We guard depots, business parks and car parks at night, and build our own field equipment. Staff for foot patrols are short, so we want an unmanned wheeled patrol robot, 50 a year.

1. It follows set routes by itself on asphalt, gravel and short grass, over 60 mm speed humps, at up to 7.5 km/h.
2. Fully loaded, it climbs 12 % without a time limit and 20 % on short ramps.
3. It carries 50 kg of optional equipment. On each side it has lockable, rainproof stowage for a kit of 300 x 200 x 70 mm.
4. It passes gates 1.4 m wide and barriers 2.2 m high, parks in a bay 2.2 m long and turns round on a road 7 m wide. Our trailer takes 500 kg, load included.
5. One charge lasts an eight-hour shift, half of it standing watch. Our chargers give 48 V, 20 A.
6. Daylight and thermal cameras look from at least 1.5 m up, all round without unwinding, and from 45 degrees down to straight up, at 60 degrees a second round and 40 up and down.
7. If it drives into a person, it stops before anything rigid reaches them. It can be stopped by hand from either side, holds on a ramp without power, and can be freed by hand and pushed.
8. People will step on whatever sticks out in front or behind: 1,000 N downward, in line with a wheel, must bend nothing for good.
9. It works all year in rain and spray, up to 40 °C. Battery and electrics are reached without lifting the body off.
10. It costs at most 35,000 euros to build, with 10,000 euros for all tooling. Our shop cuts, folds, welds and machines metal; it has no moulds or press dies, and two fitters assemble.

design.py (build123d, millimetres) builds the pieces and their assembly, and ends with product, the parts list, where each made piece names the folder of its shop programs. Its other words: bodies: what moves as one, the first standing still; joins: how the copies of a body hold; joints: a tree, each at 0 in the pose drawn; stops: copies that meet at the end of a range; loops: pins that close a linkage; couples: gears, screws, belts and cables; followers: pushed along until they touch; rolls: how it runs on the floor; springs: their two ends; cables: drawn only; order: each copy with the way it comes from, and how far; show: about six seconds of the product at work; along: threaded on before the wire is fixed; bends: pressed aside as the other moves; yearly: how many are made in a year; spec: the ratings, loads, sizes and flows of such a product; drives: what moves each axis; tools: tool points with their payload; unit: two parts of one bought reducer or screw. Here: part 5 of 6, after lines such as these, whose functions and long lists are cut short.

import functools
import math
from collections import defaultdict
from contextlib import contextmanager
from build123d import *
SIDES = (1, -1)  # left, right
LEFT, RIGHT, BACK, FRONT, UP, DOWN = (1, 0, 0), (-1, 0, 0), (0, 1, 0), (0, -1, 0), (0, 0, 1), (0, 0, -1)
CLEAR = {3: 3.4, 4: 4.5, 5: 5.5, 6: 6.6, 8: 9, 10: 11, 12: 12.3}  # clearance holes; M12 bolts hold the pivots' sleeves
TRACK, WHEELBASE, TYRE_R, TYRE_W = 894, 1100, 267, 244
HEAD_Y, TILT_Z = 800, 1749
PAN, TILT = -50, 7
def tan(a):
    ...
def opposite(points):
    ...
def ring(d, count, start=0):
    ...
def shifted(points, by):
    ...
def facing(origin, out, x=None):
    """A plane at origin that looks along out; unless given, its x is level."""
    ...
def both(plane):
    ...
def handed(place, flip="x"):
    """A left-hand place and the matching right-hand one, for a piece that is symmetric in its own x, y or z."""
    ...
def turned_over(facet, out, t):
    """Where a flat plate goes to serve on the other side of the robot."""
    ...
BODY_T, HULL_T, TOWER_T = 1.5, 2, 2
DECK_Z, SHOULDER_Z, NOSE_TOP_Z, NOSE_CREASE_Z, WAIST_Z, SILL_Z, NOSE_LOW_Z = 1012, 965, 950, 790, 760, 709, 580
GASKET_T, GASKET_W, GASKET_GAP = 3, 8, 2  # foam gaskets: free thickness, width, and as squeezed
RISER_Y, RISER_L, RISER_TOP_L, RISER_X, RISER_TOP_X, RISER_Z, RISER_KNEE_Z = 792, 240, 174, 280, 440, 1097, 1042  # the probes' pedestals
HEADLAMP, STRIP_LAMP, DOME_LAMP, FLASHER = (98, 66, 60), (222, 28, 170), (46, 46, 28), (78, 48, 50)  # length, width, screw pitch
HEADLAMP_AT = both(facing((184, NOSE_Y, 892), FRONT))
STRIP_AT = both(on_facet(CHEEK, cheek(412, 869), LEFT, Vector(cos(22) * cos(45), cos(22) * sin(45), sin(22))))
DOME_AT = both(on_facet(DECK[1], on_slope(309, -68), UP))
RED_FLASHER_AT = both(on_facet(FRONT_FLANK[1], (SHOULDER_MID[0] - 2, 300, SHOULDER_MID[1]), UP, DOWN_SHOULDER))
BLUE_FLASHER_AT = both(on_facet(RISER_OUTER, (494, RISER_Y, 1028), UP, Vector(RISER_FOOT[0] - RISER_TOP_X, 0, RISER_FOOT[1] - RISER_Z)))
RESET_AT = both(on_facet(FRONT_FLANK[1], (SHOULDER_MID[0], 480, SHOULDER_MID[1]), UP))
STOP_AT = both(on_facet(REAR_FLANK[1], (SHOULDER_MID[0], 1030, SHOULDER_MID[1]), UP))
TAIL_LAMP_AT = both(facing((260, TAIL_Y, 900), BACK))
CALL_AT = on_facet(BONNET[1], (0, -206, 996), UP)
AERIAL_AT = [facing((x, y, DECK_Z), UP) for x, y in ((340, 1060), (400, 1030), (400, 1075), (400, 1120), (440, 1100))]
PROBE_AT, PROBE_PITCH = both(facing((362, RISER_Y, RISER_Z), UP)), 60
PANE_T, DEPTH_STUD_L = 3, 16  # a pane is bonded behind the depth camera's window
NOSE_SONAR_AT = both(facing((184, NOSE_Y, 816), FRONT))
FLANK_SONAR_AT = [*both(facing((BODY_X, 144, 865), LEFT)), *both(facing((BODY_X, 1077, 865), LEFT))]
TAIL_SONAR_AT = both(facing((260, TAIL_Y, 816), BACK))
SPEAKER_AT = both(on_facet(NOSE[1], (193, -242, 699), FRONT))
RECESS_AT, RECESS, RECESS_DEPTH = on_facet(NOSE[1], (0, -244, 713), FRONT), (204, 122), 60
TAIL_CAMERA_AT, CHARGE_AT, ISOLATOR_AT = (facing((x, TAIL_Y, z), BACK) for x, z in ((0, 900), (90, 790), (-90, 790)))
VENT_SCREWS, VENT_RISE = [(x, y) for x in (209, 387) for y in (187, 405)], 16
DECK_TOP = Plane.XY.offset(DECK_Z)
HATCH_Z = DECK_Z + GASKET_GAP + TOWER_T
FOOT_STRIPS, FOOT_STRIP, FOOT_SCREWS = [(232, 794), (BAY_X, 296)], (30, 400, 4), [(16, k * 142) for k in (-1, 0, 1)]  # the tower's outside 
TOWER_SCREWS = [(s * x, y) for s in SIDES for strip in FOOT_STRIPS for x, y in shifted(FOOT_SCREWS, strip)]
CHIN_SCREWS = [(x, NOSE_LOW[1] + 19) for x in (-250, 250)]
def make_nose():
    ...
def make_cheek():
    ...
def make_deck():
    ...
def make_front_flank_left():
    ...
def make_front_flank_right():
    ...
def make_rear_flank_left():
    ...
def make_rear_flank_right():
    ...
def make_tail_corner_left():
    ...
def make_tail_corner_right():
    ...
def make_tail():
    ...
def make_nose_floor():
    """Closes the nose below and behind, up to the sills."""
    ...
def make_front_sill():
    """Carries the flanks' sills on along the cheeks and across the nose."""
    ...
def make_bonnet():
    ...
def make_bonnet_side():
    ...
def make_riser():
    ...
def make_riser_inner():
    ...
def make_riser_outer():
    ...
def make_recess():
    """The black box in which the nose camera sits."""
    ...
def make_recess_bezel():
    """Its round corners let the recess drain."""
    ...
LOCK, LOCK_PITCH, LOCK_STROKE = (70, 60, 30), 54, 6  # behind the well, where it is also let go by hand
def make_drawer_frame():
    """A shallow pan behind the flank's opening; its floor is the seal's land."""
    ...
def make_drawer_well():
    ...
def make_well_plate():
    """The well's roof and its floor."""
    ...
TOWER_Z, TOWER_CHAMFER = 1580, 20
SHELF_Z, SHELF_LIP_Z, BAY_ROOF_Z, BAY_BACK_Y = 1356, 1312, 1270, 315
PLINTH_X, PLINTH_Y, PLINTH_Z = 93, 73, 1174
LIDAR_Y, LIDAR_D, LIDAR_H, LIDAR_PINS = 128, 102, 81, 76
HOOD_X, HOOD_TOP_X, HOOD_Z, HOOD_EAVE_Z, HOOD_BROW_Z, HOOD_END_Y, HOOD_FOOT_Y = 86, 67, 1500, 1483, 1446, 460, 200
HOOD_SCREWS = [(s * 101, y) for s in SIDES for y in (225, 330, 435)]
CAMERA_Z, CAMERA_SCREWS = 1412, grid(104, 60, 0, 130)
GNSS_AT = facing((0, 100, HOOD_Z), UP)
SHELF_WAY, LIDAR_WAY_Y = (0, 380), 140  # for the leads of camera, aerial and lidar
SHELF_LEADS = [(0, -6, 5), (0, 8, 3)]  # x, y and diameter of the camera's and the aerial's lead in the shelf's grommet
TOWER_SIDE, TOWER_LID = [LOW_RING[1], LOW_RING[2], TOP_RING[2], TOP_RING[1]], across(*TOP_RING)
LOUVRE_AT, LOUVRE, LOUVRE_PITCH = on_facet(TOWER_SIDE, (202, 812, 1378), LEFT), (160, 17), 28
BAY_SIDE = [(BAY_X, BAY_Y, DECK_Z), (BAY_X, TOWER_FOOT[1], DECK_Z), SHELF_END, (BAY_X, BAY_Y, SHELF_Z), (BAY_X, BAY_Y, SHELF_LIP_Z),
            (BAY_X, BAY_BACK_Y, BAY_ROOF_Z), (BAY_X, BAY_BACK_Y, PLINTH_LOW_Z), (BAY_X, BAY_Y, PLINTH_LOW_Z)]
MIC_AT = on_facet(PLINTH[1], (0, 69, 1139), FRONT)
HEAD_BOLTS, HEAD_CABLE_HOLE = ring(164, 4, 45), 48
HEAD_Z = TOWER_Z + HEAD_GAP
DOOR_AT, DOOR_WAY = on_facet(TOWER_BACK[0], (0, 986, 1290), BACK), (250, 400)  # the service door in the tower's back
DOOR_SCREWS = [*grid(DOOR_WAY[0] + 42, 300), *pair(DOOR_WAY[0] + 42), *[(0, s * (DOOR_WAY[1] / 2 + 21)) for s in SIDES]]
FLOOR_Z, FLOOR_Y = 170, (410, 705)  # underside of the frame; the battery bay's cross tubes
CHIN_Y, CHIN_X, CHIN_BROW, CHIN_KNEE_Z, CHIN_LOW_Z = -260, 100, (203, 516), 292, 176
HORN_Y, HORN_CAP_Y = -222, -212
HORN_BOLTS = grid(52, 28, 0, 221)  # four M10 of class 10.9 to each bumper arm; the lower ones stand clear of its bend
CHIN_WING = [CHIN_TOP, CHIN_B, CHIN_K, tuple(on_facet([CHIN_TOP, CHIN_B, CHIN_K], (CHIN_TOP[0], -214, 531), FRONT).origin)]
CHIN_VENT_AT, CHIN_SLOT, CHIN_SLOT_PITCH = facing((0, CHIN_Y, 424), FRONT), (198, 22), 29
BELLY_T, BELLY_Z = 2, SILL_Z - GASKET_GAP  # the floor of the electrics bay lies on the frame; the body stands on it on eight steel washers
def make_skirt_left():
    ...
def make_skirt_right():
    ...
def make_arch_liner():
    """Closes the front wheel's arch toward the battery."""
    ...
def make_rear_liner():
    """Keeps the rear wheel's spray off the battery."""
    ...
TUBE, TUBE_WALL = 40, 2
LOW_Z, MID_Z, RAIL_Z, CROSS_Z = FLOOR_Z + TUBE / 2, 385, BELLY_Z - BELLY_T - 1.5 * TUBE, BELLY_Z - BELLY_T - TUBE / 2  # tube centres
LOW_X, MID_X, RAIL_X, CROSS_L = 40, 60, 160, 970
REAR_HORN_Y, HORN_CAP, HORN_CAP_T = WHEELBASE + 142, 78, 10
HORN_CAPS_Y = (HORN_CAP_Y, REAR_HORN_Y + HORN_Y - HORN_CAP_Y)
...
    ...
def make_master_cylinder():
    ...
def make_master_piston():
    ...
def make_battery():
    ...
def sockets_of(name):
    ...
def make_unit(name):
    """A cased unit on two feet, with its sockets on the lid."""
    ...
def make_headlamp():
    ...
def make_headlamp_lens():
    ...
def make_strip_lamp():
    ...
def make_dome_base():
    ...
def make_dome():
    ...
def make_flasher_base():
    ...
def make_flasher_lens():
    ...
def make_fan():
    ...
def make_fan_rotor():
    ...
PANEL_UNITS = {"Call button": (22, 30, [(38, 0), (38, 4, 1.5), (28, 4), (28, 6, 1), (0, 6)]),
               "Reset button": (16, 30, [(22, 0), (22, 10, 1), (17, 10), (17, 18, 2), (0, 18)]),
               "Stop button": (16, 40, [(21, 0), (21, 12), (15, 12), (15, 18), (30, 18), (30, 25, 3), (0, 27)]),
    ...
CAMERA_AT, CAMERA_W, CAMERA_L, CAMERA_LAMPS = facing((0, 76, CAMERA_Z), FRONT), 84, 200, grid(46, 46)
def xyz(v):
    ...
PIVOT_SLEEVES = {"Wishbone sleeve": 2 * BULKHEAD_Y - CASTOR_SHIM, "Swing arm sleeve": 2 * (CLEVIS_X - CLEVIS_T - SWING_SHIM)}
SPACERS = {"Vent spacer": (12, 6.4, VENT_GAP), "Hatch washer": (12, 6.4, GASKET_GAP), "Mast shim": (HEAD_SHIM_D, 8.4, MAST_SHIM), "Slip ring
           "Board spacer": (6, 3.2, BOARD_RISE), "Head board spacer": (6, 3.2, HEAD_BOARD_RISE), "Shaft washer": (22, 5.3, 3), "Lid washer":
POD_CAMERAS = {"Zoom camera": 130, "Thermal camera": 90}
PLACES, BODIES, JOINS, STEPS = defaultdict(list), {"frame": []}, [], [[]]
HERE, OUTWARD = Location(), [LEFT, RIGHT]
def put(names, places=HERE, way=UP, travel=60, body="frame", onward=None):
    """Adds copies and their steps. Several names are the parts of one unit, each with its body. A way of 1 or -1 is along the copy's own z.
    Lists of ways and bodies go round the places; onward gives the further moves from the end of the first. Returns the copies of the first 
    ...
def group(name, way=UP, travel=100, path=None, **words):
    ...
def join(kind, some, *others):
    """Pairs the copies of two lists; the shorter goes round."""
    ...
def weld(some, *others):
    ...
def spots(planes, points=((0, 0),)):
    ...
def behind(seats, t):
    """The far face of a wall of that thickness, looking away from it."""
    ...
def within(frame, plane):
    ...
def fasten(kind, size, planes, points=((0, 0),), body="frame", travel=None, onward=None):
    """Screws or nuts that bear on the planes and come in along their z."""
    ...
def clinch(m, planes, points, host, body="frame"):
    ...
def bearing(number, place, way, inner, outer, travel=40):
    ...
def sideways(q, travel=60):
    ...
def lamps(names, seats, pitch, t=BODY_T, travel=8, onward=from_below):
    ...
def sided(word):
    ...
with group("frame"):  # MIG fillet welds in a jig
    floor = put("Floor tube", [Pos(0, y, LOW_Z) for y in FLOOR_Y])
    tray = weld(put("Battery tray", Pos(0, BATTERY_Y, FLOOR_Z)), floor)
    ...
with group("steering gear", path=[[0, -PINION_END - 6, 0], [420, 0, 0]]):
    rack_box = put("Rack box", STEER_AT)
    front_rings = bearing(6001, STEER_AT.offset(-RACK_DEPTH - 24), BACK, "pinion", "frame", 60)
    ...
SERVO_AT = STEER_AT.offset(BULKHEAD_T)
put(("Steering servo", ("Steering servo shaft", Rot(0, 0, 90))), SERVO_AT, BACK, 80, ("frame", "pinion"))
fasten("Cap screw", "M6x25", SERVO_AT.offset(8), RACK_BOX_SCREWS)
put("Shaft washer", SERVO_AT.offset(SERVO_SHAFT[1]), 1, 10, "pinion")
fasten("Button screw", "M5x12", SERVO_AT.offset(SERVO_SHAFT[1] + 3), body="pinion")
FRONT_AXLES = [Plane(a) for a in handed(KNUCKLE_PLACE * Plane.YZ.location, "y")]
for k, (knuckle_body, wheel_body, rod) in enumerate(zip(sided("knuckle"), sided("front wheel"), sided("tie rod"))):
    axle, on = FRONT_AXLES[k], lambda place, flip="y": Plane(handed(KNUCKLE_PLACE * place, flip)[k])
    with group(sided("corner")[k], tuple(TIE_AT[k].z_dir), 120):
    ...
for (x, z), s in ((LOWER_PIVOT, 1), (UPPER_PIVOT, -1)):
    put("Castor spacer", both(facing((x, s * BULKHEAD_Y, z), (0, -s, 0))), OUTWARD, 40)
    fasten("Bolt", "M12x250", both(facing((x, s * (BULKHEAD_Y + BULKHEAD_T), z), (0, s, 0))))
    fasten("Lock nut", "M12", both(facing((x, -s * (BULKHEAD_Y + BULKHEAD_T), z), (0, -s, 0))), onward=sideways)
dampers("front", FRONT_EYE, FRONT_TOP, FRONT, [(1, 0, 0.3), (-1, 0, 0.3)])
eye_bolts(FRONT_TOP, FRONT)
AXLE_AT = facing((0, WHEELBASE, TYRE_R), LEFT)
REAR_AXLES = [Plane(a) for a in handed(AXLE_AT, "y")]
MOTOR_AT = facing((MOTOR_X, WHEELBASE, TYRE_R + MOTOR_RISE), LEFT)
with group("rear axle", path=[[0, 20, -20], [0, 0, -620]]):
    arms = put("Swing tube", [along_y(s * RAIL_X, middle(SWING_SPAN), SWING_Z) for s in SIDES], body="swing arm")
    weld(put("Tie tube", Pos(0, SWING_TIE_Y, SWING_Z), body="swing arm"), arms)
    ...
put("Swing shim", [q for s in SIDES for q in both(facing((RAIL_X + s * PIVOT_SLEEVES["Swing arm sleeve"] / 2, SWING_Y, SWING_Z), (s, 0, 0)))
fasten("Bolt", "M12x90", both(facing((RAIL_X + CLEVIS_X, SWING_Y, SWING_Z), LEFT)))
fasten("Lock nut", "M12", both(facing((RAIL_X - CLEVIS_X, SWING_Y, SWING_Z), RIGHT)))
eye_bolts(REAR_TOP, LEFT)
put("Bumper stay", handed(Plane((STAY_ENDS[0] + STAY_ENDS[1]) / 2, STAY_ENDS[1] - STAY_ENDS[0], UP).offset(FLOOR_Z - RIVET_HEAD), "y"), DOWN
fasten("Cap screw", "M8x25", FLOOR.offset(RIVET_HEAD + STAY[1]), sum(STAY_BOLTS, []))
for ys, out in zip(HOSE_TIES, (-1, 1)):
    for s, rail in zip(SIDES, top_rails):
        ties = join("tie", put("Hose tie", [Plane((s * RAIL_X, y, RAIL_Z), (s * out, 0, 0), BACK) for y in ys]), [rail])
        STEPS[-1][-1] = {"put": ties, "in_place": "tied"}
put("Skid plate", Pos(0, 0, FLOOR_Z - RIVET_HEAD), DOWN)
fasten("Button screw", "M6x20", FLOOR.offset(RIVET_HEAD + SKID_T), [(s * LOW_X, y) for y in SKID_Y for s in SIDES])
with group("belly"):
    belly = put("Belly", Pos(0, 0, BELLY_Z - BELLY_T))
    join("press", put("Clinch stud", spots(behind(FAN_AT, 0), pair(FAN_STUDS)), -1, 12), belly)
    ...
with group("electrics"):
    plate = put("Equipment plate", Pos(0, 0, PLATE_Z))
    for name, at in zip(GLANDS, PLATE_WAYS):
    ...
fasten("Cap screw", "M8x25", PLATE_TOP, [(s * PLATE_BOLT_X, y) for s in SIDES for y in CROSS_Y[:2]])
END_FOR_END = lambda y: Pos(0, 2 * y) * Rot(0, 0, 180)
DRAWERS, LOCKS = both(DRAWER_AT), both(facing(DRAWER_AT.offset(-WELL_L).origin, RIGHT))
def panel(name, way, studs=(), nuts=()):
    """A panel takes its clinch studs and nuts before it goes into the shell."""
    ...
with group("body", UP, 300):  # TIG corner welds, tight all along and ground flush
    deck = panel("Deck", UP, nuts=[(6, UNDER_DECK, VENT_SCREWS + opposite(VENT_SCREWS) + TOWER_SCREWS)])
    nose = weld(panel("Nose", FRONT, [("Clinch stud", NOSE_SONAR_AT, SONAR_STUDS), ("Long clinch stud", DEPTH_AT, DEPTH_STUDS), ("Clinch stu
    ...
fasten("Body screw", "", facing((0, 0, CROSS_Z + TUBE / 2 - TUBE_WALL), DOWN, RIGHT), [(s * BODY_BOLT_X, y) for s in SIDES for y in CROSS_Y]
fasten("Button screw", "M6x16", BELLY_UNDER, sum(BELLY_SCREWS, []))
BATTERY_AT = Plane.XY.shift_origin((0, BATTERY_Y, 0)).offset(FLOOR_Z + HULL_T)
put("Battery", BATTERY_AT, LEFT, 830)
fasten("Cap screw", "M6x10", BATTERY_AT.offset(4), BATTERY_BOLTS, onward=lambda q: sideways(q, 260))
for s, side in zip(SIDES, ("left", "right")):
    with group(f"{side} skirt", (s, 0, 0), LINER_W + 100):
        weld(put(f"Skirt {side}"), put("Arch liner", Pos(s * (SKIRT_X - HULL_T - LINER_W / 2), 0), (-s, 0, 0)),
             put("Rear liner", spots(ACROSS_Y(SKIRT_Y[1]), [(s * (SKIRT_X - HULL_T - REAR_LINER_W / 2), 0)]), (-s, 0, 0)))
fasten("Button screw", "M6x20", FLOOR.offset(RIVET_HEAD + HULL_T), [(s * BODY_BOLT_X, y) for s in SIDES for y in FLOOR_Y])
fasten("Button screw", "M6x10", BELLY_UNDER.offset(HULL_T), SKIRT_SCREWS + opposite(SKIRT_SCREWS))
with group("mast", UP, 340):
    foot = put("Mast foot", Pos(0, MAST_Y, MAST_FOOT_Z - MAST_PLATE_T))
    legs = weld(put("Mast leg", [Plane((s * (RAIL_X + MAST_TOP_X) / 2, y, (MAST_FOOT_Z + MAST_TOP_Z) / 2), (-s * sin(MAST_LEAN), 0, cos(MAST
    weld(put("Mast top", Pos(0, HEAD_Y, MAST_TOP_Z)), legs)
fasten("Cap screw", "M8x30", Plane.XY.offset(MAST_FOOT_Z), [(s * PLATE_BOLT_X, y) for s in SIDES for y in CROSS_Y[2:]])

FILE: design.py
with group("tower", UP, 580):  # TIG corner welds, ground flush; it stands on a bead of sealant, which is left off
    front = put("Tower front")
    walls = weld(put("Tower side", [HERE, turned_over(TOWER_SIDE, LEFT, TOWER_T)], OUTWARD), front)
    back = weld(panel("Tower back", BACK, nuts=[(6, behind(DOOR_AT, TOWER_T), DOOR_SCREWS)]), walls)
    lid = weld(put("Tower lid"), front, walls, back)
    bay = weld(put("Bay side", [HERE, turned_over(BAY_SIDE, LEFT, TOWER_T)], OUTWARD), front)
    bay_back = weld(put("Bay back", way=FRONT), bay)
    shelf = weld(panel("Shelf", (0, -1, 1), nuts=[(5, facing((0, 0, SHELF_Z - TOWER_T), DOWN, RIGHT), HOOD_SCREWS + CAMERA_SCREWS)]), bay, bay_back, front)
    bay_front = weld(put("Bay front", way=FRONT), bay)
    plinth = weld(put("Plinth", way=FRONT), bay, bay_back, bay_front)
    weld(put("Duct", way=FRONT), bay_back, plinth)
    for strip, hosts in zip(FOOT_STRIPS, (walls, bay)):
        weld(put("Tower foot", handed(Pos(*strip, DECK_Z), "y"), OUTWARD), hosts)
    join("glue", put("Tower filter", both(LOUVRE_AT.offset(-TOWER_T)), -1, 20), walls)
    join("glue", put("Rain trap", both(LOUVRE_AT.offset(-TOWER_T)), -1, 20, onward=lambda q: [(0, 0, -500)]), walls)  # bonded, and its corners filled, with polymer sealant
    join("glue", put("Door gasket", DOOR_AT, 1, 20), back)
    join("glue", put("Head gasket", Pos(0, HEAD_Y, TOWER_Z)), lid)
    join("glue", put("Microphones", MIC_AT.offset(-TOWER_T), -1, 70), plinth)
    join("snap", put("Shelf grommet", Pos(*SHELF_WAY, SHELF_Z - TOWER_T), UP, 8), shelf)
    join("snap", put("Small grommet", Pos(0, LIDAR_Y + LIDAR_WAY_Y, PLINTH_Z - TOWER_T), UP, 8), plinth)
    LIDAR_AT = Plane.XY.shift_origin((0, LIDAR_Y, 0)).offset(PLINTH_Z)
    put(("Lidar base", "Lidar window", "Lidar cap", "Lidar rotor"), LIDAR_AT, UP, 10, ("frame", "frame", "frame", "lidar rotor"))
    fasten("Button screw", "M6x10", behind(LIDAR_AT, TOWER_T))
    put(("Tower camera", "Tower camera optics", *[("Camera lamp", Pos(*q)) for q in CAMERA_LAMPS]), CAMERA_AT)
    fasten("Button screw", "M5x10", Plane.XY.offset(SHELF_Z + 4), CAMERA_SCREWS)
    with group("hood", UP, 130):
        weld(put("Hood"), put("Hood brow", way=FRONT), put("Hood end", way=BACK))
        lamps("Satellite aerial", GNSS_AT, DOME_LAMP[2], TOWER_T, onward=None)
    fasten("Button screw", "M5x10", Plane.XY.offset(SHELF_Z + TOWER_T), HOOD_SCREWS)
fasten("Button screw", "M6x10", DECK_TOP.offset(FOOT_STRIP[2]), TOWER_SCREWS)
put("Mast shim", spots(Pos(0, HEAD_Y, HEAD_Z - MAST_SHIM), HEAD_BOLTS))

with group("chin", FRONT, 130):
    chin = put("Chin")
    weld(put("Chin wing", [HERE, turned_over(CHIN_WING, FRONT, HULL_T)], [(1, -2, 0), (-1, -2, 0)]), chin)
    join("glue", put("Chin filter", CHIN_VENT_AT.offset(-HULL_T), -1, 20), chin)
fasten("Button screw", "M6x10", facing((0, 0, NOSE_LOW_Z - HULL_T), DOWN, RIGHT), CHIN_SCREWS)
BUMPERS = [HERE, END_FOR_END((HORN_Y + REAR_HORN_Y) / 2)]
for at, way, horn_y in zip(BUMPERS, (FRONT, BACK), HORN_CAPS_Y):
    with group("front bumper" if way == FRONT else "rear bumper", way, 100):
        bar = put("Bumper bar", at * Pos(0, BAR_Y, BAR_Z))
        weld(put("Bumper gusset", [at * q for q in handed(Pos(0, 0, FLOOR_Z + GUSSET_T / 2), "z")], DOWN, 20), bar)
        put("Contact edge", within(at, facing((0, BAR_Y - BAR / 2, BAR_Z), FRONT)), 1, 20)
        fasten("Cap screw", "M5x10", within(at, facing((0, BAR_Y - BAR / 2 + BAR_WALL, BAR_Z), BACK)), EDGE_SCREWS, travel=42)
        join("press", put("Tube plug", [within(at, q) for q in both(facing((BAR_L / 2, BAR_Y, BAR_Z), LEFT))], 1, 15), bar)
        put("Bumper arm left", at)
        put("Bumper arm right", at)
        fasten("Button screw", "M6x10", within(at, Plane.XY.offset(FLOOR_Z + GUSSET_T + ARM_T)), GUSSET_SCREWS + opposite(GUSSET_SCREWS))
    if way == BACK:
        put("Horn washer", spots(both(facing((CHIN_X - HULL_T, horn_y, 0), LEFT)), HORN_BOLTS), BACK, HORN_CAP)
    fasten("Bolt", "M10x16", both(facing((CHIN_X + ARM_T, horn_y, 0), LEFT)), HORN_BOLTS)

HEAD_FOOT = Plane.XY.shift_origin((0, HEAD_Y, 0)).offset(HEAD_Z)
PANNED = HEAD_FOOT.location * Rot(0, 0, PAN)
TILTED = PANNED * Pos(0, 0, TILT_H) * Rot(TILT, 0, 0)
pan = lambda plane: within(PANNED, plane)
tilt = lambda plane: within(TILTED, plane)
TILT_AXIS = tilt(Plane((0, 0, 0), DOWN, LEFT))


def meshing(wheel, motor):
    """Where the pinion stands so that its teeth fall into the wheel's gaps."""
    bearing_of = lambda plane, q: math.degrees(math.atan2(*tuple(plane.to_local_coords(q))[1::-1]))
    rolled = bearing_of(wheel, motor.origin) * WHEEL_TEETH / PINION_TEETH * round(wheel.z_dir.dot(motor.z_dir))
    return within(motor, Rot(0, 0, (bearing_of(motor, wheel.origin) + rolled + 180 / PINION_TEETH) % (360 / PINION_TEETH)))


def head_drive(label, motor, wheel, host):
    body, shaft = f"{label.lower()} pinion", meshing(wheel, motor)
    ear, reach = within(motor, Pos(*HOME_AT)), motor.to_local_coords(wheel.offset(GEAR_W).origin).Z
    posts = [Plane(q, motor.x_dir, motor.z_dir) for q in posts_of(motor.offset(MOTOR_PLATE_T))]
    join("press", put(f"{label} post", posts, -1, 20, "pan"), host)
    with group(f"{label.lower()} drive", tuple(-motor.z_dir), 40):
        put((f"{label} motor", (f"{label} motor shaft", motor.location.inverse() * shaft.location)), motor, -1, 20, ("pan", body))
        put("Motor plate", motor, 1, 20, "pan")
        fasten("Button screw", "M4x8", motor.offset(MOTOR_PLATE_T), MOTOR_SCREWS, "pan")
        put("Home switch", ear.offset(reach - HOME_GAP), -1, 15, "pan")
        fasten("Panel nut", "M5", [ear.offset(MOTOR_PLATE_T), *behind(ear, 0)], body="pan", travel=30)
        put("Head pinion", shaft, 1, 20, body)
        fasten("Set screw", "M4x5", within(shaft, Plane((8, 0, middle(HEAD_PINION[:2])), UP, LEFT)), body=body)
    fasten("Button screw", "M4x10", behind(posts, MOTOR_PLATE_T), body="pan")


with group("head", UP, 60):
    head_floor = put("Head floor", pan(Pos(0, 0, FLOOR_H)), body="pan")
    put(("Pan bearing inner", ("Pan bearing outer", Rot(0, 0, PAN))), HEAD_FOOT.offset(RING_H), UP, 20, ("frame", "pan"))
    fasten("Cap screw", "M3x16", pan(Pos(0, 0, RING_H + RING[2] - 3.3)), RING_OUTER_SCREWS, "pan")
    PAN_WHEEL_AT = HEAD_FOOT.offset(RING_H + RING[2] + 2)
    put("Pan wheel", PAN_WHEEL_AT)
    fasten("Cap screw", "M3x16", PAN_WHEEL_AT.offset(GEAR_W), RING_INNER_SCREWS)
    head_drive("Pan", pan(PAN_MOTOR_AT), PAN_WHEEL_AT, head_floor)
    WALLS = [pan(q) for q in both(facing((INNER_X, 0, TILT_H), RIGHT))]
    with group("tilt gear", tuple(-WALLS[1].z_dir), 170):
        wall = put("Head drive wall", WALLS[1], body="pan")
        join("press", put("Pin", within(WALLS[1], Pos(*STOP_PIN, -PIN_DEPTH)), 1, 10, "pan"), wall)
        inner, outer = bearing(6804, WALLS[1].offset(-BEARINGS[6804][2]), 1, "tilt", "pan", 20)
        with group("tilt shaft", tuple(WALLS[1].z_dir), 40):
            shaft = put("Tilt shaft", TILT_AXIS, body="tilt")
            TILT_KEYS = [within(TILT_AXIS, Plane((7, 0, x), UP, LEFT)) for x in TILT_KEYS_X]
            join("press", put("Tilt key", TILT_KEYS[1], 1, 10, "tilt"), shaft)
            TILT_WHEEL_AT = TILT_AXIS.offset(-TILT_WHEEL_X - GEAR_W)
            put("Tilt wheel", TILT_WHEEL_AT, -1, 50, "tilt")
        join("press", inner, shaft)
        join("press", outer, wall)
        head_drive("Tilt", pan(TILT_MOTOR_AT), TILT_WHEEL_AT, wall)
        put("Head board spacer", spots(pan(HEAD_BOARD_AT), HEAD_BOARD_SCREWS), 1, 10, "pan")
        put("Head board", pan(HEAD_BOARD_AT.offset(HEAD_BOARD_RISE)), 1, 10, "pan")
        fasten("Cap screw", "M3x12", pan(HEAD_BOARD_AT.offset(HEAD_BOARD_RISE + 1.6)), HEAD_BOARD_SCREWS, "pan")
    with group("idle wall", tuple(-WALLS[0].z_dir), 40):
        wall += put("Head wall", WALLS[0], body="pan")
        inner, outer = bearing(6804, WALLS[0].offset(-BEARINGS[6804][2]), 1, "tilt", "pan", 20)
    join("press", inner, shaft)
    join("press", outer, wall[1:])
    join("press", put("Pin", spots(pan(Pos(0, 0, FLOOR_H)), WALL_PINS), DOWN, 22, "pan"), head_floor)
    fasten("Cap screw", "M5x20", pan(facing((0, 0, FLOOR_H), DOWN)), WALL_SCREWS, "pan")
    join("press", put("Tilt seal", [w.offset(-WALL_T) for w in WALLS], -1, 25, "pan"), wall[::-1])
    put("Pedestal", HEAD_FOOT, DOWN, 30)
    fasten("Cap screw", "M3x25", behind(HEAD_FOOT.offset(NECK_ROOM_H), 0), RING_INNER_SCREWS)
    RING_SEAT = HEAD_FOOT.offset(NECK_ROOM_H - HEAD_BOARD_RISE)
    put("Slip ring spacer", spots(RING_SEAT, SLIP_RING_SCREWS), DOWN, 40)
    put("Slip ring", HEAD_FOOT.offset(NECK_ROOM_H), DOWN, 70)
    fasten("Cap screw", "M3x16", behind([within(RING_SEAT, Pos(*q)) for q in SLIP_RING_SCREWS], 2))
    put("Head cover", PANNED, UP, 200, "pan")  # on a bead of sealant, which is left off
    fasten("Button screw", "M4x8", [pan(facing((0, s * (HOUSING_Y + TOWER_T), 0), (0, s, 0))) for s in SIDES], [(s * WALL_SCREWS[0][0], h) for s in SIDES for h in COVER_SCREWS_H], "pan")
fasten("Cap screw", "M8x25", HEAD_FOOT.offset(FOOT_T), HEAD_BOLTS, onward=sideways)
join("press", put("Tilt key", TILT_KEYS[::2], 1, 10, "tilt", sideways), shaft)
HUBS = [tilt(Plane((s * TILT_HUB_X, 0, 0), DOWN, (s, 0, 0))) for s in SIDES]
put("Tilt hub", HUBS, 1, 20, "tilt")
fasten("Set screw", "M5x10", [within(h, Plane((0, 20, TILT_HUB_L / 2), UP, BACK)) for h in HUBS], body="tilt", travel=17)
put("Yoke", TILTED, 1, 130, "tilt")
PODS = [tilt(Pos(s * POD_X, 0)) for s in SIDES]
for k, (at, camera) in enumerate(zip(PODS, POD_CAMERAS)):
    with group(sided("pod")[k], tuple(HUBS[k].z_dir), 30):
        turned = within(at, Rot(0, 0, 180 * k))
        pod = put("Pod", turned, body="tilt")
        clinch(4, within(turned, facing((POD_W / 2 - TOWER_T, 0, 0), RIGHT)), SHADE_SCREWS, pod, "tilt")
        face_screws = [within(at, Plane.XZ.offset(POD_L / 2).location * Pos(*q)) for q in POD_FACE_SCREWS]
        with group(sided("pod front")[k], tuple(-at.y_dir), 20):
            pod_front = put("Pod front", at, body="tilt")
            clinch(4, behind(face_screws, TOWER_T), [(0, 0)], pod_front, "tilt")
        pod_back = put("Pod back", within(at, Rot(0, 0, 180)), tuple(at.y_dir), 20, "tilt")
        weld(pod, pod_front, pod_back)
        with group(sided("pod rim")[k], tuple(at.z_dir), 20):
            rim = put("Pod rim", at.offset(POD_H / 2), body="tilt")
            clinch(4, behind(at.offset(POD_H / 2), TOWER_T), LID_SCREWS, rim, "tilt")
        weld(rim, pod, pod_front, pod_back)
        join("snap", put("Drain plug", spots(at.offset(-POD_H / 2), POD_DRAINS), 1, 8, "tilt"), pod)
        join("glue", put(camera.replace("camera", "window"), at, tuple(at.y_dir), 20, "tilt"), pod_front)
        put("Pod face", at, tuple(-at.y_dir), 20, "tilt")
        fasten("Button screw", "M4x6", [q.offset(TOWER_T) for q in face_screws], body="tilt")
    fasten("Cap screw", "M5x16", within(turned, facing((TOWER_T - POD_W / 2, 0, 0), LEFT)), HUB_SCREWS, "tilt")
    lifted = lambda q: [at.z_dir * 130]
    join("press", put("Pod plug", within(turned, facing((POD_W / 2, 0, 0), LEFT)), -1, 30, "tilt", lifted), pod)
    put(camera, at, tuple(at.y_dir), 12, "tilt", lifted)
    fasten("Button screw", "M4x8", within(at, facing((0, 0, -POD_H / 2), DOWN, RIGHT)), POD_CAMERA_SCREWS, "tilt")
    put("Lid washer", spots(at.offset(POD_H / 2), LID_SCREWS), 1, 10, "tilt")
    with group(sided("sunshade")[k], tuple(at.z_dir), 110):
        shade = put(f"Sunshade {('left', 'right')[k]}", at, body="tilt")
        join("glue", put("Pod gasket", at.offset(POD_H / 2 + TOWER_T - GASKET_T), -1, 20, "tilt"), shade)
    join("snap", put("Lead grommet", tilt(Pos(*CASE_WAYS[1 - k], POD_H / 2 + TOWER_T)), 1, 8, "tilt"), shade)
    fasten("Lid screw", "", at.offset(POD_H / 2 + GASKET_GAP + TOWER_T), LID_SCREWS, "tilt", 12)
    fasten("Button screw", "M4x8", within(turned, facing((POD_W / 2 + TOWER_T, 0, 0), LEFT)), SHADE_SCREWS, "tilt")
with group("lamp tray", tuple(tilt(HERE).z_dir), 30):
    case_tray = put("Case tray", TILTED, body="tilt")
    clinch(4, [tilt(q) for q in both(facing((CASE_X - 2 * TOWER_T, 0, 0), RIGHT))], CASE_SCREWS, case_tray, "tilt")
    join("snap", put("Lead grommet", spots(tilt(Pos(0, 0, YOKE_H)), CASE_WAYS), 1, 8, "tilt"), case_tray)
    put(("Searchlight", "Searchlight lens"), [tilt(Pos(s * SEARCHLIGHT_X, 0)) for s in SIDES], 1, 20, "tilt")
    put(("Beacon", "Beacon lens"), TILTED, 1, 20, "tilt")
    fasten("Button screw", "M4x8", tilt(facing((0, 0, YOKE_H), DOWN, RIGHT)), [(s * SEARCHLIGHT_X, y) for s in (-1, 0, 1) for _, y in LAMP_SCREWS], "tilt")
fasten("Button screw", "M4x6", tilt(Plane.XY.offset(YOKE_H + TOWER_T)), BRIDGE_SCREWS, "tilt")
with group("lamp hood", tuple(-tilt(HERE).y_dir), 270):
    weld(put("Case hood", TILTED, body="tilt"), put("Case front", TILTED, tuple(-tilt(HERE).y_dir), 20, "tilt"))
fasten("Button screw", "M4x8", [tilt(q) for q in both(facing((CASE_X, 0, 0), LEFT))], CASE_SCREWS, "tilt")

# The tower's and the head's leads are plugged in through the door and the hatches, which then go on
put("Hatch washer", spots(DOOR_AT, DOOR_SCREWS), 1, 10)
put("Tower door", DOOR_AT.offset(GASKET_GAP), 1, 20)
fasten("Button screw", "M6x16", DOOR_AT.offset(GASKET_GAP + TOWER_T), DOOR_SCREWS)
put("Hatch washer", spots(DECK_TOP, VENT_SCREWS + opposite(VENT_SCREWS)))
put("Hatch", handed(Pos(0, 0, HATCH_Z - TOWER_T / 2), "z"))
put("Vent spacer", spots(Plane.XY.offset(HATCH_Z), VENT_SCREWS + opposite(VENT_SCREWS)))
for side, cap in zip(("left", "right"), handed(Pos(0, 0, DECK_Z + VENT_RISE - TOWER_T / 2), "z")):
    with group(f"{side} vent cover"):
        join("glue", put(f"Vent cover {side}"), put("Rain cap", cap, DOWN))
fasten("Button screw", "M6x25", DECK_TOP.offset(VENT_RISE + TOWER_T), VENT_SCREWS + opposite(VENT_SCREWS))

WHEELS = [axle.offset(TRACK / 2) for axle in FRONT_AXLES + REAR_AXLES]
put(("Rim", "Tyre"), WHEELS, 1, 170, sided("front wheel") + sided("rear wheel"))
fasten("Bolt", "M10x30", [w.offset(RIM_PAD + RIM_PAD_T) for w in WHEELS], WHEEL_BOLTS, sided("front wheel") + sided("rear wheel"), 90)


# ---------------------------------------------------------------- harness and brake hoses
# Leads that run together are tied into looms every 200, and to the frame where they pass it; these ties, and the plugs at the leads' ends, are left off
CABLES, TAKEN = [], defaultdict(int)
POWER, RETURN, NETWORK, SAFETY, SIGNAL = "red rubber", "black rubber", "blue rubber", "yellow rubber", "grey rubber"
HEAVY, SUPPLY, DATA, LEAD, THIN = 10, 6, 5, 4, 3  # diameters; the heavy cores are 25 mm2
BEND = 3.6  # radius, in diameters


def cable(d, finish, *runs):
    """Each run is a body and the corners of the cable's way on it; between two runs the cable hangs free."""
    through = []
    for body, *points in runs:
        p = [Vector(q) for q in points]
        p = [q for q, last in zip(p, [None, *p]) if last is None or (q - last).length > 0.01]
        ways = [(b - a).normalized() for a, b in zip(p, p[1:])]
        marks = [(p[0], ways[0])]
        for corner, u, v in zip(p[1:], ways, ways[1:]):
            reach = BEND * d * tan(u.get_angle(v) / 2)
            marks += [(corner - u * reach, u), (corner + v * reach, v)] * (reach > 0.1)
        through += [[body, xyz(at), xyz(way)] for at, way in [*marks, (p[-1], ways[-1])]]
    CABLES.append({"d": d, "finish": finish, "through": through})


def bow(at, way):
    """The belly of a cable's slack at ride height; nothing ties it there."""
    return ["frame", Vector(at), Vector(at) + Vector(way)]

def socket(unit):
    """The next free socket of a unit on the equipment plate."""
    TAKEN[unit] += 1
    return [PLATE_TOP.from_local_coords((*on_plate(unit, sockets_of(unit))[TAKEN[unit] - 1], UNITS[unit][1][2] + 8))]


def plug(name):
    return [PLATE_TOP.from_local_coords((*shifted([BOARD_PLUGS[name]], BOARD_AT)[0], BOARD_RISE + 1.6))]


def tail_of(seat, depth=0, straight=50, aside=0):
    """A lead that leaves the back of a fitting."""
    return [seat.from_local_coords((aside, 0, -z)) for z in (depth, depth + straight)]


def way(a, b, z=None, *corners):
    """From one end up to a height, round the corners in plan and to the other end; without a height, at that of the second end."""
    a, b = [Vector(q) for q in a], [Vector(q) for q in b]
    z = z or b[-1].Z
    return ["frame", *a, *[(x, y, z) for x, y in ((a[-1].X, a[-1].Y), *corners, (b[-1].X, b[-1].Y))], *b[::-1]]


def wire(d, finish, *route):
    cable(d, finish, way(*route))


def through_plate(k, n, z):
    """In line with hole n of gland k."""
    return (*shifted([list(GLANDS.values())[k][n][:2]], PLATE_WAYS[k])[0], z)


def from_battery(x, y, k, n):
    return [(x, BATTERY_Y + y, BATTERY_AT.origin.Z + BATTERY[2] + 18), (x, BATTERY_Y + y, 520), through_plate(k, n, 630)]


# Power
PAST_WELL = (205, 385)  # from the rear of the plate to the units under the left hatch
wire(HEAVY, POWER, from_battery(60, 0, 1, 0), socket("Main fuse"), 835)
wire(HEAVY, RETURN, from_battery(-60, 0, 1, 1), socket("Traction controller"), 822)
for unit, aside, x, z in (("Main fuse", 5.5, -102, 848), ("Contactor", -5.5, 0, 860)):
    wire(HEAVY, POWER, [*tail_of(ISOLATOR_AT, PANEL_UNITS["Isolator"][1], 80, aside), (x, 1040, z)], socket(unit), z)
wire(8, POWER, tail_of(CHARGE_AT, PANEL_UNITS["Charging socket"][1], 200), socket("Branch fuses"), 884, (CHARGE_AT.origin.X, 560))
wire(8, POWER, socket("Branch fuses"), from_battery(0, 70, 1, 2), 826, PAST_WELL)
wire(SUPPLY, POWER, socket("Contactor"), socket("Branch fuses"), 836, PAST_WELL)
wire(SUPPLY, POWER, socket("Branch fuses"), socket("Fuse box"), 800)
wire(LEAD, POWER, socket("Contactor"), socket("Precharge unit"), 808)
wire(LEAD, SAFETY, socket("Contactor"), socket("Safety relay"), 850)
wire(HEAVY, POWER, socket("Contactor"), socket("Contactor 2"), 830)
wire(LEAD, POWER, socket("Precharge unit"), socket("Contactor 2"), 814)
wire(HEAVY, POWER, socket("Contactor 2"), socket("Traction controller"), 872)
wire(7, POWER, socket("Traction controller"), socket("Branch fuses"), 844, PAST_WELL)
wire(SUPPLY, RETURN, socket("Traction controller"), socket("Fuse box"), 884)
for k, unit in enumerate(("Converter 24 V", "Converter 24 V", "Converter 12 V", "Converter 12 V", "Computer", "Vision computer", "Ethernet switch", "Lidar box", "Radio router", "Safety relay")):
    wire(SUPPLY, POWER, socket("Fuse box"), socket(unit), 836 + 7 * k, *[(120, 560)] * (unit == "Radio router"))
wire(SUPPLY, POWER, socket("Fuse box"), plug("supply"), 826)

# Drives and brakes
TERMINAL_BOX = Vector(MOTOR_X + 70, WHEELBASE - 90, MOTOR_AT.origin.Z)
for n, (finish, x, z) in enumerate((("orange rubber", -26, 900), (SIGNAL, -8, 830))):  # these two hang free from the terminal box to the gland
    cable(GLANDS["Axle gland"][n][2], finish, ["swing arm", TERMINAL_BOX + (x, 0, 0), TERMINAL_BOX + (x, -40, 0)], bow((50, 780, 450 - 25 * n), (-1, -5, 2)),
          way([through_plate(2, n, 660)], socket("Traction controller"), z))
TIED_Y = FLOOR_Y[1] + TUBE / 2 + 3  # the parking brake's two leads are tied to the back of the left post, and hang free from there
past_post = lambda x, z: [(RAIL_X + TUBE, TIED_Y + 8, z), (RAIL_X + TUBE / 2, TIED_Y, z), (x, TIED_Y, z)]
cable(DATA, SAFETY, ["swing arm", *[BRAKE_SEAT.from_local_coords((-y, 0, 34)) for y in (64, 110)]], bow((280, 860, 450), (0, -2, 1)),
      way([*past_post(-10, 580), through_plate(2, 2, 580)], socket("Safety relay"), 912))
LOCK_TAIL = [AXLE_AT.from_local_coords((*LOCK_AT, -MOTOR_X - z)) for z in (50, 75)]
cable(LEAD, SAFETY, ["swing arm", *way(LOCK_TAIL, [BRAKE_SEAT.from_local_coords((0, 64, 34))], 515)[1:]])
for n, (finish, x, end, z) in enumerate(((POWER, 12, socket("Branch fuses"), 892), (SIGNAL, -12, plug("steering"), 835))):
    start = SERVO_AT.from_local_coords((x - 140, 41, 81))
    wire(GLANDS["Steering gland"][n][2], finish, [start, (start.X, 290, start.Z), (start.X, 290, 520), through_plate(0, n, 520)], end, z)
wire(DATA, SIGNAL, plug("traction"), socket("Traction controller"), 850)
wire(SUPPLY, POWER, plug("brake"), [PLATE_TOP.from_local_coords((BRAKE_AT[0] - 25, BRAKE_AT[1], 48))], 800)
PORTS = [PLATE_TOP.from_local_coords((BRAKE_AT[0] + x, BRAKE_AT[1] - 24, z)) for x, z in BRAKE_PORTS]
for k, s in enumerate(SIDES):  # the first chamber brakes the front wheels, the second the rear ones
    union = lambda axle: [axle.from_local_coords((-96, 0, CALIPER_X - z)) for z in (50, 10)]
    front, rear = PORTS[1 - k], PORTS[3 - k]
    (front_x, front_y), (rear_x, rear_y), over = *[(s * x, y) for x, y in HOSE_WAYS], rear.Z + 52 * k
    inside, outside = (s * (RAIL_X + side * (TUBE + HOSE + 0.2) / 2) for side in (-1, 1))
    cable(HOSE, RETURN, ["frame", front, (front.X, front_y, front.Z), (front_x, front_y, front.Z), (front_x, front_y, RAIL_Z), (inside, -15, RAIL_Z), (inside, -80, RAIL_Z), (inside, -80, 590), (s * 200, -100, 550), (s * 200, -115, 520)],
          bow((s * 185, -140, 340), (3 * s, 2, -8)), [sided("knuckle")[k], *union(FRONT_AXLES[k])])
    cable(HOSE, RETURN, ["frame", rear, (rear.X, rear_y, rear.Z), (rear.X, rear_y, over), (rear_x, rear_y, over), (rear_x, rear_y, RAIL_Z), (outside, 100, RAIL_Z), (outside, 690, RAIL_Z), (rear_x, 720, 540), (rear_x, 770, 540)],
          ["swing arm", (rear_x, 900, TYRE_R), (rear_x, WHEELBASE - 96, TYRE_R), union(REAR_AXLES[k])[1]])

# Stop circuit
for unit, z in (("Contactor 2", 856), ("Precharge unit", 862)):
    wire(LEAD, SAFETY, socket("Safety relay"), socket(unit), z)
wire(DATA, SAFETY, socket("Safety relay"), plug("safety"), 834)
RELEASE_TAIL = tail_of(RELEASE_EAR, RELEASE_SWITCH[1] - RELEASE_SWITCH_Z, 25)
cable(LEAD, SAFETY, ["swing arm", *RELEASE_TAIL, (RELEASE_TAIL[1].X, RELEASE_TAIL[1].Y, 524), (245, 1040, 524), (245, 1000, 524)], bow((280, 870, 510), (0, -3, 1)),
      way([*past_post(-20, 592), through_plate(2, 3, 592)], socket("Safety relay"), 905))
for k, s in enumerate(SIDES):
    for name, seat, x in (("Stop button", STOP_AT[k], 275), ("Reset button", RESET_AT[k], 268)):
        end = tail_of(seat, PANEL_UNITS[name][1], 16)
        wire(LEAD, SAFETY, socket("Safety relay"), end, None, (s * x, 380), (s * x, end[0].Y))
FRONT_EDGE_Y = BAR_Y - BAR / 2 - 6
for edge_y, rise_y, hole in zip((FRONT_EDGE_Y, REAR_HORN_Y + HORN_Y - FRONT_EDGE_Y), (-150, EDGE_WAYS[1][1]), EDGE_WAYS):
    wire(THIN, RETURN, [(120, edge_y, BAR_Z + EDGE_H / 2), (120, edge_y, BAR_Z + 28), (120, rise_y, BAR_Z + 28), (120, rise_y, CROSS_Z), (*hole, CROSS_Z)], socket("Safety relay"), 920, (120, 300))

# Network, cameras and sensors
for unit, z in (("Computer", 836), ("Vision computer", 828), ("Lidar box", 780), ("Radio router", 815)):
    wire(DATA, NETWORK, socket("Ethernet switch"), socket(unit), z)
LIDAR_TAIL = [(0, LIDAR_Y + y, PLINTH_Z + z) for y, z in ((63, 9), (75, 9), (105, 23), (LIDAR_WAY_Y, 23))]
wire(DATA, SIGNAL, LIDAR_TAIL, socket("Lidar box"), 930)
CAMERA_WAY, GNSS_WAY = shifted([lead[:2] for lead in SHELF_LEADS], SHELF_WAY)
wire(DATA, NETWORK, [CAMERA_AT.offset(-CAMERA_L).origin, (*CAMERA_WAY, CAMERA_Z)], socket("Ethernet switch"), 937)
wire(DATA, NETWORK, tail_of(RECESS_AT, RECESS_DEPTH - BODY_T, 50), socket("Ethernet switch"), 866, (-60, 60))
wire(DATA, NETWORK, socket("Ethernet switch"), tail_of(TAIL_CAMERA_AT, PANEL_UNITS["Tail camera"][1]), None, (-40, 700), (-40, 1100))
SLIP_RING_Z = HEAD_Z + NECK_ROOM_H - 10
for (x, y), (d, finish, unit, z) in zip(ring(12, 4), ((SUPPLY, POWER, "Safety relay", 958), (DATA, NETWORK, "Ethernet switch", 951), (LEAD, SIGNAL, "Computer", 916), (DATA, NETWORK, "Ethernet switch", 944))):
    wire(d, finish, [(x, HEAD_Y + y, SLIP_RING_Z)], socket(unit), z)
wire(DATA, SIGNAL, socket("Vision computer"), tail_of(DEPTH_CAMERA_AT, 26))
wire(DATA, SIGNAL, socket("Computer"), plug("computer"), 850)
wire(DATA, SIGNAL, socket("Computer"), socket("Inertial unit"), 878, (-20, 420))
wire(DATA, SIGNAL, socket("Computer"), from_battery(0, -70, 0, 2), 844)
wire(LEAD, SIGNAL, socket("Computer"), tail_of(MIC_AT, TOWER_T + 10, 90), 958)
for seat in SPEAKER_AT:
    wire(LEAD, SIGNAL, socket("Computer"), tail_of(seat, BODY_T + 32, 20), 842)
for k, seat in enumerate(AERIAL_AT):
    wire(THIN, RETURN, socket("Radio router"), [seat.offset(-PANEL_UNITS["Aerial"][1]).origin], 984 - 4 * k)
wire(THIN, RETURN, [GNSS_AT.origin, GNSS_AT.origin - (0, 0, 18), (*GNSS_WAY, HOOD_Z - 18)], socket("Radio router"), 964, (100, 940))
wire(LEAD, SIGNAL, plug("call"), tail_of(CALL_AT, PANEL_UNITS["Call button"][1], 50))

# Lamps, fans, probes and the chains of rangers
for k, (s, side) in enumerate(zip(SIDES, ("left", "right"))):
    ends = lambda: socket(f"{side.title()} terminals")
    wire(8, SIGNAL, plug(side), ends(), 818)
    wire(LEAD, SIGNAL, plug(f"{side} lock"), [LOCKS[k].offset(LOCK[2] + z).origin for z in (0, 40)])
    for seat in (HEADLAMP_AT, STRIP_AT, DOME_AT, RED_FLASHER_AT):
        wire(LEAD, RETURN, ends(), tail_of(seat[k]))
    wire(LEAD, RETURN, ends(), tail_of(TAIL_LAMP_AT[k]), None, (s * 245, 390), (s * 245, 850))
    wire(THIN, RETURN, ends(), tail_of(FAN_AT[k], BELLY_T + 25, 25), 800)
    wire(LEAD, SIGNAL, ends(), [PROBE_AT[k].origin], 970)
    flasher = tail_of(BLUE_FLASHER_AT[k], 0, 9)
    wire(THIN, RETURN, ends(), [*flasher, (s * 430, RISER_Y, flasher[1].Z)], 975)
    ranger = lambda seat, aside: tail_of(seat, BODY_T + 18, 40, aside)
    wire(LEAD, SIGNAL, ends(), ranger(NOSE_SONAR_AT[k], -12 * s))
    wire(LEAD, SIGNAL, ranger(NOSE_SONAR_AT[k], 12 * s), ranger(FLANK_SONAR_AT[k], -12 * s))
    wire(LEAD, SIGNAL, ranger(FLANK_SONAR_AT[k], 12 * s), ranger(FLANK_SONAR_AT[2 + k], -12 * s), 915, (s * 275, 390), (s * 275, 850))
    wire(LEAD, SIGNAL, ranger(FLANK_SONAR_AT[2 + k], 12 * s), ranger(TAIL_SONAR_AT[k], -12 * s))


# In the head: from the slip ring's rotor to the board and the motors, and through the tilt shaft to the pods and lamps
def panned(*points):
    return ["pan", *[pan(HERE).from_local_coords(q) for q in points]]


def tilted(*points):
    return ["tilt", *[tilt(HERE).from_local_coords(q) for q in points]]


def head_plug(name, straight, aside=0):
    u, v = HEAD_PLUGS[name]
    return [HEAD_BOARD_AT.from_local_coords((u, v + aside, HEAD_BOARD_RISE + 1.6 + z)) for z in (0, straight)]


ROTOR_Z, LOOP_Z = NECK_ROOM_H + 30, TILT_H - 34  # under the tilt shaft its four leads lie in loose loops, which pay out as it turns
RING_PLUG, PAN_PLUG, TILT_PLUG = head_plug("slip ring", 24), head_plug("pan", 20), head_plug("tilt", 24)
cable(THIN, POWER, panned((-2.5, 1, ROTOR_Z), (-2.5, 1, RING_PLUG[0].Z), *RING_PLUG[::-1]))
cable(THIN, SIGNAL, panned(*PAN_PLUG, (-20, 52, PAN_PLUG[0].Z), (32, 52, PAN_PLUG[0].Z), (32, 52, PAN_MOTOR_AT.origin.Z + 1)))
cable(THIN, SIGNAL, panned(*TILT_PLUG, (-22.5, 10, TILT_PLUG[0].Z), (-22.5, 16 - MOTOR_OFFSET[1], TILT_PLUG[0].Z)))
PAN_HOME, TILT_HOME = (pan(HERE).to_local_coords((at * Pos(0, 0, -HOME_L)).position) for at in PLACES["Home switch"])
PAN_HOME_PLUG, TILT_HOME_PLUG = head_plug("pan home", 16), head_plug("tilt home", 52)
cable(THIN, SIGNAL, panned(*PAN_HOME_PLUG, (PAN_HOME_PLUG[1].X, PAN_HOME_PLUG[1].Y, 135), (0, 30, 135), (PAN_HOME.X, PAN_HOME.Y, 135), PAN_HOME))
cable(THIN, SIGNAL, panned(*TILT_HOME_PLUG, (TILT_HOME_PLUG[1].X, TILT_HOME_PLUG[1].Y, TILT_HOME.Z), (TILT_HOME_PLUG[1].X, TILT_HOME.Y, TILT_HOME.Z), TILT_HOME))
for k, (s, length) in enumerate(zip(SIDES, POD_CAMERAS.values())):
    slot_x, back, lamp_plug = TILT_SLOT_X + 4 * s, 26 - POD_L / 2 + length, head_plug("load", 59 - 2 * s, 3 * s)
    shaft_way = lambda y: [(slot_x, y, -16), (slot_x, y, -1.6 * s), (s * 112, y, -1.6 * s)]
    front_loop = [(x, y, LOOP_Z - 2 * s) for x, y in ((7, -2 * s), (7, -28), (slot_x + 10, -28), (slot_x + 10, -16))]
    rear_loop = [(x, y, LOOP_Z + 2 * s) for x, y in ((lamp_plug[1].X, lamp_plug[1].Y), (slot_x + 16, lamp_plug[1].Y), (slot_x + 4, 20))]
    cable(THIN, NETWORK, panned((2, -2 * s, ROTOR_Z), (2, -2 * s, 95), *front_loop), tilted(*shaft_way(-1.6), (s * 112, back + 24, POD_LENS[0]), (s * POD_X, back + 24, POD_LENS[0]), (s * POD_X, back, POD_LENS[0])))
    x, y = CASE_WAYS[1 - k]
    cable(THIN, POWER, panned(*lamp_plug, *rear_loop), tilted(*shaft_way(1.6)[:2], (s * 110, 1.6, -1.6 * s), (x, y, 0), (x, y, LAMP_H), (s * SEARCHLIGHT_X, 0, LAMP_H), (s * SEARCHLIGHT_X, 87 - CASE_Y, LAMP_H)))
cable(THIN, POWER, tilted(*[(x, y - CASE_Y, LAMP_H) for x, y in ((SEARCHLIGHT_X - 16, 87), (SEARCHLIGHT_X - 16, 112), (0, 112), (0, 87))]))


def copies(name, piece):
    return [place * piece for place in PLACES[name]]


if __name__ == "__main__":
    assembly = Compound(children=[
        *copies("Floor tube", make_floor_tube()),  # Floor tube
        *copies("Battery tray", make_battery_tray()),  # Battery tray
        *copies("Lower rail", make_lower_rail()),  # Lower rail
        *copies("Post", make_post()),  # Post
        *copies("Tie tube", make_tie_tube()),  # Tie tube
        *copies("Middle rail", make_middle_rail()),  # Middle rail
        *copies("Bulkhead", make_bulkhead()),  # Bulkhead
        *copies("Top rail", make_top_rail()),  # Top rail
        *copies("Horn tube", make_horn_tube()),  # Horn tube
        *copies("Horn cap", make_horn_cap()),  # Horn cap
        *copies("Tow eye", make_tow_eye()),  # Tow eye
        *copies("Cross tube", make_cross_tube()),  # Cross tube
        *copies("Damper lug", make_damper_lug()),  # Damper lug
        *copies("Eye lug", make_eye_lug()),  # Eye lug
        *copies("Clevis", make_clevis()),  # Clevis
        *copies("Rivet nut M6", make_rivet_nut(6)),  # Rivet nut M6
        *copies("Rivet nut M8", make_rivet_nut(8)),  # Rivet nut M8
        *copies("Clinch nut M6", make_clinch_nut(6)),  # Clinch nut M6
        *copies("Rack box", make_rack_box()),  # Rack box
        *copies("Bearing 6001 inner", make_inner_ring(6001)),  # Bearing 6001 inner
        *copies("Bearing 6001 outer", make_outer_ring(6001)),  # Bearing 6001 outer
        *copies("Rack guide", make_rack_guide()),  # Rack guide
        *copies("Rack", make_rack()),  # Rack
        *copies("Steering pinion", make_steering_pinion()),  # Steering pinion
        *copies("Bearing 6002 inner", make_inner_ring(6002)),  # Bearing 6002 inner
        *copies("Bearing 6002 outer", make_outer_ring(6002)),  # Bearing 6002 outer
        *copies("End cap", make_end_cap()),  # End cap
        *copies("Steering key", make_key(STEER_KEY)),  # Steering key
        *copies("Rack end socket", make_rack_end_socket()),  # Rack end socket
        *copies("Rack end stud", make_rack_end_stud()),  # Rack end stud
        *copies("Rack gaiter", make_rack_gaiter()),  # Rack gaiter
        *copies("Thin nut M12", make_nut(12, 6)),  # Thin nut M12
        *copies("Steering servo", make_steering_servo()),  # Steering servo
        *copies("Steering servo shaft", make_steering_servo_shaft()),  # Steering servo shaft
        *copies("Cap screw M6x25", make_cap_screw(6, 25)),  # Cap screw M6x25
        *copies("Shaft washer", sleeve(*SPACERS["Shaft washer"])),  # Shaft washer
        *copies("Button screw M5x12", make_button_screw(5, 12)),  # Button screw M5x12
        *copies("Knuckle", make_knuckle()),  # Knuckle
        *copies("Steering arm", make_steering_arm()),  # Steering arm
        *copies("Arm gusset", make_arm_gusset()),  # Arm gusset
        *copies("Caliper lug", make_caliper_lug()),  # Caliper lug
        *copies("Pivot tube", make_pivot_tube()),  # Pivot tube
        *copies("Lower leg", make_lower_leg()),  # Lower leg
        *copies("Lower joint block", make_lower_joint_block()),  # Lower joint block
        *copies("Pivot bush", make_pivot_bush()),  # Pivot bush
        *copies("Wishbone sleeve", sleeve(PIVOT_SLEEVE, CLEAR[12], PIVOT_SLEEVES["Wishbone sleeve"])),  # Wishbone sleeve
        *copies("Ball joint socket", make_ball_housing()),  # Ball joint socket
        *copies("Ball joint stud", make_ball_stud(BALL_JOINT)),  # Ball joint stud
        *copies("Lock nut M12", make_lock_nut(12)),  # Lock nut M12
        *copies("Upper leg", make_upper_leg()),  # Upper leg
        *copies("Joint block", make_joint_block()),  # Joint block
        *copies("Spindle", make_spindle()),  # Spindle
        *copies("Front hub", make_front_hub()),  # Front hub
        *copies("Bearing 6205 inner", make_inner_ring(6205)),  # Bearing 6205 inner
        *copies("Bearing 6205 outer", make_outer_ring(6205)),  # Bearing 6205 outer
        *copies("Bearing spacer", make_bearing_spacer()),  # Bearing spacer
        *copies("Bearing 6204 inner", make_inner_ring(6204)),  # Bearing 6204 inner
        *copies("Bearing 6204 outer", make_outer_ring(6204)),  # Bearing 6204 outer
        *copies("Brake disc", make_brake_disc()),  # Brake disc
        *copies("Button screw M6x16", make_button_screw(6, 16)),  # Button screw M6x16
        *copies("Lock nut M20x1.5", make_lock_nut(20)),  # Lock nut M20x1.5
        *copies("Caliper", make_caliper()),  # Caliper
        *copies("Cap screw M8x20", make_cap_screw(8, 20)),  # Cap screw M8x20
        *copies("Thin nut M20x1.5", make_nut(20, 10)),  # Thin nut M20x1.5
        *copies("Track rod end stud", make_ball_stud(TRACK_ROD_END)),  # Track rod end stud
        *copies("Track rod end socket", make_ball_socket()),  # Track rod end socket
        *copies("Lock nut M10", make_lock_nut(10)),  # Lock nut M10
        *copies("Tie rod", make_tie_rod()),  # Tie rod
        *copies("Castor spacer", make_castor_spacer()),  # Castor spacer
        *copies("Bolt M12x250", make_bolt(12, 250)),  # Bolt M12x250
        *copies("Damper tube", make_damper_tube()),  # Damper tube
        *copies("Damper rod", make_damper_rod()),  # Damper rod
        *copies("Coil spring", make_coil_spring()),  # Coil spring
        *copies("Bolt M10x45", make_bolt(10, 45)),  # Bolt M10x45
        *copies("Swing tube", make_swing_tube()),  # Swing tube
        *copies("Swing sleeve", make_swing_sleeve()),  # Swing sleeve

        *copies("Saddle", make_saddle()),  # Saddle
        *copies("Swing arm sleeve", sleeve(PIVOT_SLEEVE, CLEAR[12], PIVOT_SLEEVES["Swing arm sleeve"])),  # Swing arm sleeve
        *copies("Transaxle", make_transaxle()),  # Transaxle
        *copies("Half shaft left", make_half_shaft_left()),  # Half shaft left
        *copies("Half shaft right", make_half_shaft_right()),  # Half shaft right
        *copies("Input shaft", make_input_shaft()),  # Input shaft
        *copies("Bolt M10x20", make_bolt(10, 20)),  # Bolt M10x20
        *copies("Traction motor", make_traction_motor()),  # Traction motor
        *copies("Traction rotor", make_traction_rotor()),  # Traction rotor
        *copies("Motor key", make_key(MOTOR_KEY)),  # Motor key
        *copies("Cap screw M8x25", make_cap_screw(8, 25)),  # Cap screw M8x25
        *copies("Parking brake", make_parking_brake()),  # Parking brake
        *copies("Brake hub", make_brake_hub()),  # Brake hub
        *copies("Release lever", make_release_lever()),  # Release lever
        *copies("Release switch", make_proximity_switch(*RELEASE_SWITCH)),  # Release switch
        *copies("Panel nut M12", make_nut(12, 4, 17)),  # Panel nut M12
        *copies("Cap screw M6x60", make_cap_screw(6, 60)),  # Cap screw M6x60
        *copies("Axle key", make_key(AXLE_KEY)),  # Axle key
        *copies("Rear hub", make_rear_hub()),  # Rear hub
        *copies("Swing shim", sleeve(24, CLEAR[12], SWING_SHIM)),  # Swing shim
        *copies("Bolt M12x90", make_bolt(12, 90)),  # Bolt M12x90
        *copies("Bumper stay", make_bumper_stay()),  # Bumper stay
        *copies("Hose tie", make_hose_tie()),  # Hose tie
        *copies("Battery", make_battery()),  # Battery
        *copies("Cap screw M6x10", make_cap_screw(6, 10)),  # Cap screw M6x10
        *copies("Skid plate", make_skid_plate()),  # Skid plate
        *copies("Button screw M6x20", make_button_screw(6, 20)),  # Button screw M6x20
        *copies("Belly", make_belly()),  # Belly
        *copies("Clinch stud", make_clinch_stud()),  # Clinch stud
        *copies("Fan guard", make_fan_guard()),  # Fan guard
        *copies("Fan", make_fan()),  # Fan
        *copies("Fan rotor", make_fan_rotor()),  # Fan rotor
        *copies("Nut M4", make_nut(4, NUT_H[4])),  # Nut M4
        *copies("Hose grommet", make_small_grommet(GROMMETS["Hose grommet"])),  # Hose grommet
        *copies("Lead grommet", make_small_grommet(GROMMETS["Lead grommet"])),  # Lead grommet
        *copies("Drain plug", make_small_grommet(DRAIN_BORE)),  # Drain plug
        *copies("Front seal", make_front_seal()),  # Front seal
        *copies("Rear seal", make_rear_seal()),  # Rear seal
        *copies("Side seal", make_side_seal()),  # Side seal
        *copies("Body washer", sleeve(*BODY_WASHER)),  # Body washer
        *copies("Hatch washer", sleeve(*SPACERS["Hatch washer"])),  # Hatch washer
        *copies("Equipment plate", make_equipment_plate()),  # Equipment plate
        *copies("Steering gland", make_gland(GLANDS["Steering gland"])),  # Steering gland
        *copies("Battery gland", make_gland(GLANDS["Battery gland"])),  # Battery gland
        *copies("Axle gland", make_gland(GLANDS["Axle gland"])),  # Axle gland
        *copies("Computer", make_unit("Computer")),  # Computer
        *copies("Safety relay", make_unit("Safety relay")),  # Safety relay
        *copies("Fuse box", make_unit("Fuse box")),  # Fuse box
        *copies("Branch fuses", make_unit("Branch fuses")),  # Branch fuses
        *copies("Left terminals", make_unit("Left terminals")),  # Left terminals
        *copies("Right terminals", make_unit("Right terminals")),  # Right terminals
        *copies("Converter 24 V", make_unit("Converter 24 V")),  # Converter 24 V
        *copies("Converter 12 V", make_unit("Converter 12 V")),  # Converter 12 V
        *copies("Lidar box", make_unit("Lidar box")),  # Lidar box
        *copies("Vision computer", make_unit("Vision computer")),  # Vision computer
        *copies("Ethernet switch", make_unit("Ethernet switch")),  # Ethernet switch
        *copies("Main fuse", make_unit("Main fuse")),  # Main fuse
        *copies("Precharge unit", make_unit("Precharge unit")),  # Precharge unit
        *copies("Contactor", make_unit("Contactor")),  # Contactor
        *copies("Traction controller", make_unit("Traction controller")),  # Traction controller
        *copies("Radio router", make_unit("Radio router")),  # Radio router
        *copies("Inertial unit", make_unit("Inertial unit")),  # Inertial unit
        *copies("Cap screw M5x8", make_cap_screw(5, 8)),  # Cap screw M5x8
        *copies("Brake actuator", make_brake_actuator()),  # Brake actuator
        *copies("Brake push rod", make_brake_push_rod()),  # Brake push rod
        *copies("Master cylinder", make_master_cylinder()),  # Master cylinder
        *copies("Master piston", make_master_piston()),  # Master piston
        *copies("Cap screw M5x10", make_cap_screw(5, 10)),  # Cap screw M5x10
        *copies("Board spacer", sleeve(*SPACERS["Board spacer"])),  # Board spacer
        *copies("Vehicle board", make_vehicle_board()),  # Vehicle board
        *copies("Cap screw M3x16", make_cap_screw(3, 16)),  # Cap screw M3x16
        *copies("Skirt left", make_skirt_left()),  # Skirt left
        *copies("Arch liner", make_arch_liner()),  # Arch liner
        *copies("Rear liner", make_rear_liner()),  # Rear liner
        *copies("Skirt right", make_skirt_right()),  # Skirt right
        *copies("Deck", make_deck()),  # Deck
        *copies("Nose", make_nose()),  # Nose
        *copies("Long clinch stud", make_clinch_stud(DEPTH_STUD_L)),  # Long clinch stud
        *copies("Tail", make_tail()),  # Tail
        *copies("Front flank left", make_front_flank_left()),  # Front flank left
        *copies("Clinch nut M8", make_clinch_nut(8)),  # Clinch nut M8
        *copies("Front flank right", make_front_flank_right()),  # Front flank right
        *copies("Rear flank left", make_rear_flank_left()),  # Rear flank left
        *copies("Rear flank right", make_rear_flank_right()),  # Rear flank right
        *copies("Cheek", make_cheek()),  # Cheek
        *copies("Tail corner left", make_tail_corner_left()),  # Tail corner left
        *copies("Tail corner right", make_tail_corner_right()),  # Tail corner right
        *copies("Bonnet", make_bonnet()),  # Bonnet
        *copies("Bonnet side", make_bonnet_side()),  # Bonnet side
        *copies("Riser", make_riser()),  # Riser
        *copies("Riser inner", make_riser_inner()),  # Riser inner
        *copies("Riser outer", make_riser_outer()),  # Riser outer
        *copies("Recess", make_recess()),  # Recess
        *copies("Recess bezel", make_recess_bezel()),  # Recess bezel
        *copies("Front sill", make_front_sill()),  # Front sill
        *copies("Nose floor", make_nose_floor()),  # Nose floor
        *copies("Drawer well", make_drawer_well()),  # Drawer well
        *copies("Well plate", make_well_plate()),  # Well plate
        *copies("Drawer frame", make_drawer_frame()),  # Drawer frame
        *copies("Headlamp", make_headlamp()),  # Headlamp
        *copies("Headlamp lens", make_headlamp_lens()),  # Headlamp lens
        *copies("Button screw M4x6", make_button_screw(4, 6)),  # Button screw M4x6
        *copies("Strip lamp", make_strip_lamp()),  # Strip lamp
        *copies("Dome base", make_dome_base()),  # Dome base
        *copies("Dome", make_dome()),  # Dome
        *copies("Red flasher", make_flasher_base()),  # Red flasher
        *copies("Red flasher lens", make_flasher_lens()),  # Red flasher lens
